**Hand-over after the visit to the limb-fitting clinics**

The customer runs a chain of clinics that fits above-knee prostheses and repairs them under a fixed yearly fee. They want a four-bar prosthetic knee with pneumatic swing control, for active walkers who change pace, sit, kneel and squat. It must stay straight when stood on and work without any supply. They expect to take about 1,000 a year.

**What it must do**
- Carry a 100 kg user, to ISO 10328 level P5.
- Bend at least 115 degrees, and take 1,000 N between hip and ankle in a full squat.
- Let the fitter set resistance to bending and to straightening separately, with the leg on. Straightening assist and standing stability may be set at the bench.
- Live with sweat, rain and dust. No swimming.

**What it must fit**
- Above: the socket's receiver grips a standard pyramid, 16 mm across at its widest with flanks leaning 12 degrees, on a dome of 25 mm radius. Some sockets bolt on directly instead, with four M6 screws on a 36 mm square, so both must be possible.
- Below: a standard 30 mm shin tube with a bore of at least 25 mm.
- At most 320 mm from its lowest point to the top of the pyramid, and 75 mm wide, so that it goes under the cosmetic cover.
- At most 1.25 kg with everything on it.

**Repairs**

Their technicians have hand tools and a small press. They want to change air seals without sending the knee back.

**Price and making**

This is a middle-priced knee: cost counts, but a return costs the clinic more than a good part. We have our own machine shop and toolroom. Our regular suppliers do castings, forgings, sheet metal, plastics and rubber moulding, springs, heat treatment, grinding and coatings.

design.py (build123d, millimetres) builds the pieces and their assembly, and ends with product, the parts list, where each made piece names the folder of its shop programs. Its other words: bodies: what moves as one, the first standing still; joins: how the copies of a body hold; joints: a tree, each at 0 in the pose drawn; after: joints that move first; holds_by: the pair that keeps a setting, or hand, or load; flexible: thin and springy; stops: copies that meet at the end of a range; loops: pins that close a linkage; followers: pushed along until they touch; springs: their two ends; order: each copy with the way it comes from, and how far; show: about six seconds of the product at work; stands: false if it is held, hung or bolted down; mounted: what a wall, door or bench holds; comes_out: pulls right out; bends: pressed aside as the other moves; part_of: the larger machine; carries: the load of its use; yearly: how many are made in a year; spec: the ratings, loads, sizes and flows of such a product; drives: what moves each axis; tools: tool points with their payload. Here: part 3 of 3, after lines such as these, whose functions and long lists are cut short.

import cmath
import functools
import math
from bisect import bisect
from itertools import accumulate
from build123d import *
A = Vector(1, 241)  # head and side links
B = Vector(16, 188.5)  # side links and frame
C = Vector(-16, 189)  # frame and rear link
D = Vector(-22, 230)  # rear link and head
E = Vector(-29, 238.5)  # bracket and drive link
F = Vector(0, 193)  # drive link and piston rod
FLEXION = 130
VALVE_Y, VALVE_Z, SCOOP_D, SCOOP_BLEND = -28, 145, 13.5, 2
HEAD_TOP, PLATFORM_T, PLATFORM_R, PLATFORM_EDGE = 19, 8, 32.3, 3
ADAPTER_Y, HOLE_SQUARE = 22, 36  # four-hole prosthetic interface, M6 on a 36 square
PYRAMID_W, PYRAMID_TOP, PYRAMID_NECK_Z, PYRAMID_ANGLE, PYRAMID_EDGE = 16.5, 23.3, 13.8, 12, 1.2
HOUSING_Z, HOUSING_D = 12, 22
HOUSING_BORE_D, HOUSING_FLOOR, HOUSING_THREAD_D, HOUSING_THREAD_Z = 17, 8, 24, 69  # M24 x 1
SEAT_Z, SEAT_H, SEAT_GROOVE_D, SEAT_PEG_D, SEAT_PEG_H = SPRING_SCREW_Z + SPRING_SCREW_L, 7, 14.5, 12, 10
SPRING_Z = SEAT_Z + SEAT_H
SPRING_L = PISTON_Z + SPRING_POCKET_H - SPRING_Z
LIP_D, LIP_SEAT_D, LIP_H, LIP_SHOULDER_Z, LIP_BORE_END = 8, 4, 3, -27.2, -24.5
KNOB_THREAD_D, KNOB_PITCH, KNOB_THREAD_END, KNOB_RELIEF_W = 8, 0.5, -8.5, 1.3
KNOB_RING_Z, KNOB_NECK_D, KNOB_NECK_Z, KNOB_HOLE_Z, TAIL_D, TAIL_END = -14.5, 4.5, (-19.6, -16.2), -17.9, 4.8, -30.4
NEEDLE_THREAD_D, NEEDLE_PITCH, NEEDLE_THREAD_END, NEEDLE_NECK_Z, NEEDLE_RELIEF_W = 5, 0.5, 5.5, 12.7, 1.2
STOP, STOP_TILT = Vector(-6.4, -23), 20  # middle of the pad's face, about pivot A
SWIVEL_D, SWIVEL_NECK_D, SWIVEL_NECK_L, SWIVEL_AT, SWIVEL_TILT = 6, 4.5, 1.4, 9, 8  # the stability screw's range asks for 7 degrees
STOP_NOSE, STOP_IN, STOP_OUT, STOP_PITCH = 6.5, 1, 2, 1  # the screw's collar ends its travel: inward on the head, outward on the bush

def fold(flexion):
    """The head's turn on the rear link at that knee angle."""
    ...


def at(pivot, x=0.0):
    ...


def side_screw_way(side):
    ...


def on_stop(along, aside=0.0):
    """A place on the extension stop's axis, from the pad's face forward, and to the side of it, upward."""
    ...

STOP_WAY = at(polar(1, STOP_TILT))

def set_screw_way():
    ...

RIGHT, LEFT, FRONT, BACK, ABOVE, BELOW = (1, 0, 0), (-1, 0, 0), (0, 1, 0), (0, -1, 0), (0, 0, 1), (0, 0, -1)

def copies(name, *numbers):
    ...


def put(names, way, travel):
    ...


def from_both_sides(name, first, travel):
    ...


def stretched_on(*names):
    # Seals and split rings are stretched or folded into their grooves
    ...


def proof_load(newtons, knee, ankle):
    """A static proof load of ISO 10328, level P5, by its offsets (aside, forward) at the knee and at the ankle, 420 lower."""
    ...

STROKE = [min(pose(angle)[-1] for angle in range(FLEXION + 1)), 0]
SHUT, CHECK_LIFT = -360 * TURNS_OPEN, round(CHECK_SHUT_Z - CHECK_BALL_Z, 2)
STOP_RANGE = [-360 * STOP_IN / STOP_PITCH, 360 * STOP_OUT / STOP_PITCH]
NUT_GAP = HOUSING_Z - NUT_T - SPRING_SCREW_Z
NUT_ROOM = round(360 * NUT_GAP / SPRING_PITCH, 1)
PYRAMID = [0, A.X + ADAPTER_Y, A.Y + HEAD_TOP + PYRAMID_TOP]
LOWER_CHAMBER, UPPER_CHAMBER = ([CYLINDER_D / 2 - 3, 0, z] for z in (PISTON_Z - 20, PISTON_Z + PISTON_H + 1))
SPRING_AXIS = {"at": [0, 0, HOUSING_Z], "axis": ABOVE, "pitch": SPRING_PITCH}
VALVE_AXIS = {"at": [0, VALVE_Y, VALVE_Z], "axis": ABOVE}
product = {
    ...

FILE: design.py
    "joints": [
        # The knee bends 130 degrees about a moving centre; "knee" is the head's fold on the rear link, which swings forward meanwhile
        {"name": "pivot C", "type": "hinge", "on": "shin", "moves": "rear link", "at": at(C), "axis": RIGHT},
        {"name": "knee", "type": "hinge", "on": "rear link", "moves": "head", "at": at(D), "axis": RIGHT, "range": [0, round(fold(FLEXION), 2)], "holds_by": "load"},
        {"name": "pivot B", "type": "hinge", "on": "shin", "moves": "side links", "at": at(B), "axis": RIGHT},
        {"name": "piston", "type": "slide", "on": "shin", "moves": "piston", "at": at(F), "axis": ABOVE, "range": STROKE},
        {"name": "pivot F", "type": "hinge", "on": "piston", "moves": "drive link", "at": at(F), "axis": RIGHT},
        {"name": "stability", "type": "screw", "on": "head", "moves": "stability screw", "at": at(A + STOP), "axis": -STOP_WAY, "pitch": STOP_PITCH, "range": STOP_RANGE, "after": {"knee": round(fold(90))},
         "holds_by": ["Stability lock screw-1", "Stability screw-1"]},
        {"name": "stop swivel", "type": "ball", "on": "stability screw", "moves": "stop pad", "at": at(A + on_stop(SWIVEL_AT)), "axis": -STOP_WAY, "range": [-SWIVEL_TILT, SWIVEL_TILT], "after": {"knee": round(fold(90))},
         "holds_by": ["Swivel O-ring-1", "Swivel cup-1"]},
        {"name": "flexion resistance", "type": "screw", "on": "shin", "moves": "flexion knob", **VALVE_AXIS, "pitch": KNOB_PITCH, "range": [SHUT, -SHUT], "holds_by": ["Knob O-ring-1", "Valve body-1"]},
        {"name": "extension resistance", "type": "screw", "on": "flexion knob", "moves": "extension needle", **VALVE_AXIS, "pitch": NEEDLE_PITCH, "range": [SHUT, 360 * 12.5], "holds_by": ["Needle O-ring-1", "Flexion knob-1"], "comes_out": True},
        {"name": "extension check", "type": "slide", "on": "flexion knob", "moves": "check ball", **VALVE_AXIS, "range": [0, CHECK_LIFT], "holds_by": "load"},
        {"name": "spring preload", "type": "screw", "on": "shin", "moves": "spring screw", **SPRING_AXIS, "range": [-360 * 19, NUT_ROOM], "after": {"lock nut": -NUT_ROOM}, "holds_by": ["Lock nut-1", "Spring housing-1"], "comes_out": True},
        {"name": "lock nut", "type": "screw", "on": "spring screw", "moves": "lock nut", **SPRING_AXIS, "range": [-NUT_ROOM, 0], "holds_by": ["Lock nut-1", "Spring housing-1"]},
        {"name": "spring seat", "type": "slide", "on": "shin", "moves": "spring seat", "at": [0, 0, SEAT_Z], "axis": ABOVE, "range": [HOUSING_Z + HOUSING_FLOOR - SEAT_Z, NUT_GAP]},
    ],
    "loops": [
        {"between": ["side links", "head"], "at": at(A), "axis": RIGHT},
        {"between": ["drive link", "head"], "at": at(E), "axis": RIGHT},
    ],
    "followers": [{"joint": "spring seat", "between": ["Spring seat-1", "Spring screw-1"], "toward": -1}],
    "stops": [
        {"joint": "knee", "at": 0, "between": ["Extension bumper-1", "Rear link-1"]},
        {"joint": "knee", "at": round(fold(FLEXION), 2), "between": ["Flexion stop-1", "Rear link-1"]},
        {"joint": "stability", "at": STOP_RANGE[0], "between": ["Stability screw-1", "Head-1"]},
        {"joint": "stability", "at": STOP_RANGE[1], "between": ["Stability screw-1", "Stop bush-1"]},
        {"joint": "flexion resistance", "at": SHUT, "between": ["Flexion knob-1", "Valve body-1"]},
        {"joint": "flexion resistance", "at": -SHUT, "between": ["Flexion knob-1", "Stop pin-1"]},
        {"joint": "extension check", "at": 0, "between": ["Check ball-1", "Check retainer-1"]},
        {"joint": "extension check", "at": CHECK_LIFT, "between": ["Check ball-1", "Flexion knob-1"]},
        {"joint": "spring preload", "at": NUT_ROOM, "between": ["Lock nut-1", "Spring housing-1"]},
        {"joint": "lock nut", "at": -NUT_ROOM, "between": ["Lock nut-1", "Spring screw-1"]},
        {"joint": "lock nut", "at": 0, "between": ["Lock nut-1", "Spring housing-1"]},
        {"joint": "extension resistance", "at": SHUT, "between": ["Extension needle-1", "Flexion knob-1"]},
    ],
    "bends": [[bumper, "Rear link-1"] for bumper in copies("Flexion bumper", 1, 2)],
    "springs": [{"copy": "Extension spring-1", "from": ["spring seat", [0, 0, SPRING_Z]], "to": ["piston", [0, 0, SPRING_Z + SPRING_L]]}],
    "order": [
        {"put": ["Frame-1"]}, put("Bearing spacer-1", RIGHT, 40),
        *from_both_sides("Front needle bearing", 3, 15), *from_both_sides("Needle bearing", 1, 15),
        put("Plug ball-1", BACK, 10), put("Collar-1", BELOW, 20),
        {"group": "needle", "steps": [{"put": ["Extension needle-1"]}, stretched_on("Needle O-ring-1")]},
        {"group": "knob", "steps": [{"put": ["Flexion knob-1"]}, stretched_on("Knob O-ring-1"), put("@needle", ABOVE, 40)]},
        {"group": "valve", "steps": [{"put": ["Valve body-1"]}, stretched_on("Valve O-ring-1", "Port O-ring-1"), put("@knob", ABOVE, 40), put(copies("Stop pin", 1, 2), BACK, 12),
                                     put("Flexion check seal-1", BELOW, 10), put("Check ball-1", BELOW, 15), put("Check retainer-1", BELOW, 10)]},
        put("@valve", ABOVE, 100),
        {"group": "plug", "steps": [{"put": ["Top plug-1"]}, put("Rod guide-1", ABOVE, 20), put("Rod wiper-1", ABOVE, 10), stretched_on("Rod seal-1", "Cylinder O-ring-1")]},
        {"group": "liner", "steps": [{"put": ["Liner-1"]}, stretched_on(*copies("Cylinder O-ring", 2, 3))]},
        put("@plug", BELOW, 145), put("@liner", BELOW, 110),
        put("Liner screw-1", side_screw_way(1), 10), put("Liner screw-2", side_screw_way(-1), 10),
        {"group": "drive link", "steps": [{"put": ["Drive link-1"]}, put(copies("Eye bush", 1, 2), RIGHT, 10)]},
        {"group": "rod and links", "steps": [{"put": ["Rear link-1"]}, put("@drive link", (0, -1, 0.9), 60), put("Piston rod-1", BELOW, 25), put("Pin-2", RIGHT, 20)]},
        put("@rod and links", ABOVE, 80),
        {"group": "piston", "steps": [{"put": ["Piston-1"]}, stretched_on("Piston O-ring-1"), stretched_on("Glide ring-1", *copies("Wear band", 1, 2))]},
        put("@piston", BELOW, 100), put("Sealing washer-1", BELOW, 105), put("Piston screw-1", BELOW, 105),
        put(copies("Thrust washer", 1, 2), BACK, 25), put("Rear axle-1", RIGHT, 50), put("Axle set screw-1", set_screw_way(), 15),
        put("Bracket-1", (0, 1, 1), 25), put("Pin-1", RIGHT, 20),
        {"group": "stop", "steps": [{"put": ["Stop bush-1"]}, put("Stability screw-1", STOP_WAY, 15), stretched_on("Swivel O-ring-1")]},
        {"group": "pad", "steps": [{"put": ["Swivel cup-1"]}, put("Extension bumper-1", -STOP_WAY, 5)]},
        {"group": "head", "steps": [
            {"put": [*copies("Insert", 1, 2, 3, 4), "Flexion stop-1"]}, put("Head-1", BELOW, 25),  # it is pressed round them
            *from_both_sides("Front needle bearing", 1, 15), *from_both_sides("Needle bearing", 3, 15),
            put("@stop", -STOP_WAY, 55), put("@pad", -STOP_WAY, 55), put("Stability lock screw-1", RIGHT, 20), put(copies("Flexion bumper", 1, 2), BACK, 30)]},
        put("@head", FRONT, 70),
        put(copies("Thrust washer", 3, 4), BACK, 25), put("Rear axle-2", RIGHT, 50), put("Bracket screw-1", BACK, 35),
        put(copies("Dust washer", 1, 3), RIGHT, 10), put(copies("Dust washer", 2, 4), LEFT, 10), stretched_on(*copies("Snap ring", 1, 2, 3, 4)),
        put(copies("Shim", 1, 3), RIGHT, 10), put(copies("Shim", 2, 4), LEFT, 10),
        {"group": "right link", "steps": [{"put": ["Side link-1"]}, put("Front axle-1", RIGHT, 60)]},
        {"group": "left link", "steps": [{"put": ["Side link-2"]}, put("Front axle-2", LEFT, 60)]},
        put("@right link", RIGHT, 65), put("@left link", LEFT, 65),
        *from_both_sides("Axle cap", 1, 15), *from_both_sides("Lock screw", 1, 12),
        {"group": "seat", "steps": [{"put": ["Spring seat-1"]}, stretched_on("Seat O-ring-1")]},
        {"group": "spring screw", "steps": [{"put": ["Spring screw-1"]}, put("Lock nut-1", ABOVE, 30)]},
        {"group": "housing", "steps": [{"put": ["Spring housing-1"]}, stretched_on("Housing O-ring-1"), put("@spring screw", BELOW, 25), put("@seat", ABOVE, 60)]},
        {"group": "sleeve", "steps": [{"put": ["Pylon sleeve-1"]}, stretched_on("Cylinder O-ring-4"), put("@housing", ABOVE, 85), put("Extension spring-1", ABOVE, 55)]},
        put("@sleeve", BELOW, 90), put("Clamp washer-1", RIGHT, 10), put("Clamp screw-1", RIGHT, 50),
        put("Pyramid adapter-1", ABOVE, 20), put(copies("Adapter screw", 1, 2, 3, 4), ABOVE, 20),
    ],
    "show": [
        {"move": {"knee": round(fold(60))}, "seconds": 1},
        {"move": {"knee": 0}, "seconds": 0.8},
        {"move": {"knee": round(fold(FLEXION), 2)}, "seconds": 1.6},
        {"move": {"knee": 0}, "seconds": 1.4},
        {"move": {"flexion resistance": -360, "extension resistance": -360, "lock nut": -NUT_ROOM}, "seconds": 0.8},
        {"move": {"spring preload": NUT_ROOM}, "seconds": 0.6},
    ],
    "drives": [],  # passive: the wearer swings it, and the spring returns it
    "tools": [{"on": "Pyramid adapter-1", "at": PYRAMID, "payload_kg": 100}],
    "carries": [{"on": ["Pyramid adapter-1"], "newtons": 1000}],
    "stands": False,
    "mounted": ["Pylon sleeve-1"],
    "part_of": "above-knee prosthesis",
    "spec": {
        "grams": 920 + 140,
        "size": [None, None, A.Y + HEAD_TOP + PYRAMID_TOP],
        "mates": [["Head-1", f"holes {HOLE_SQUARE}"]],
        "loads": [
            proof_load(2240, (-50, 52), (30, -32)), proof_load(2013, (-35, 72), (-22, 120)),  # on the heel, and on the forefoot
            {"joint": "knee", "newton_metres": 513},  # about pivot D, against the flexion stop only: a squat with 1000 N between hip and ankle
        ],
        "flows": [
            {"of": "air", "bar": 4, "in": UPPER_CHAMBER, "out": LOWER_CHAMBER, "open": {"extension resistance": 0}, "shut": {"extension resistance": SHUT}},
            {"of": "air", "bar": 4, "in": [0, VALVE_Y + (TAIL_D + LIP_D) / 4, VALVE_Z + LIP_BORE_END - 1], "out": UPPER_CHAMBER, "open": {"flexion resistance": 0}, "shut": {"flexion resistance": SHUT}},
        ],
    },
}
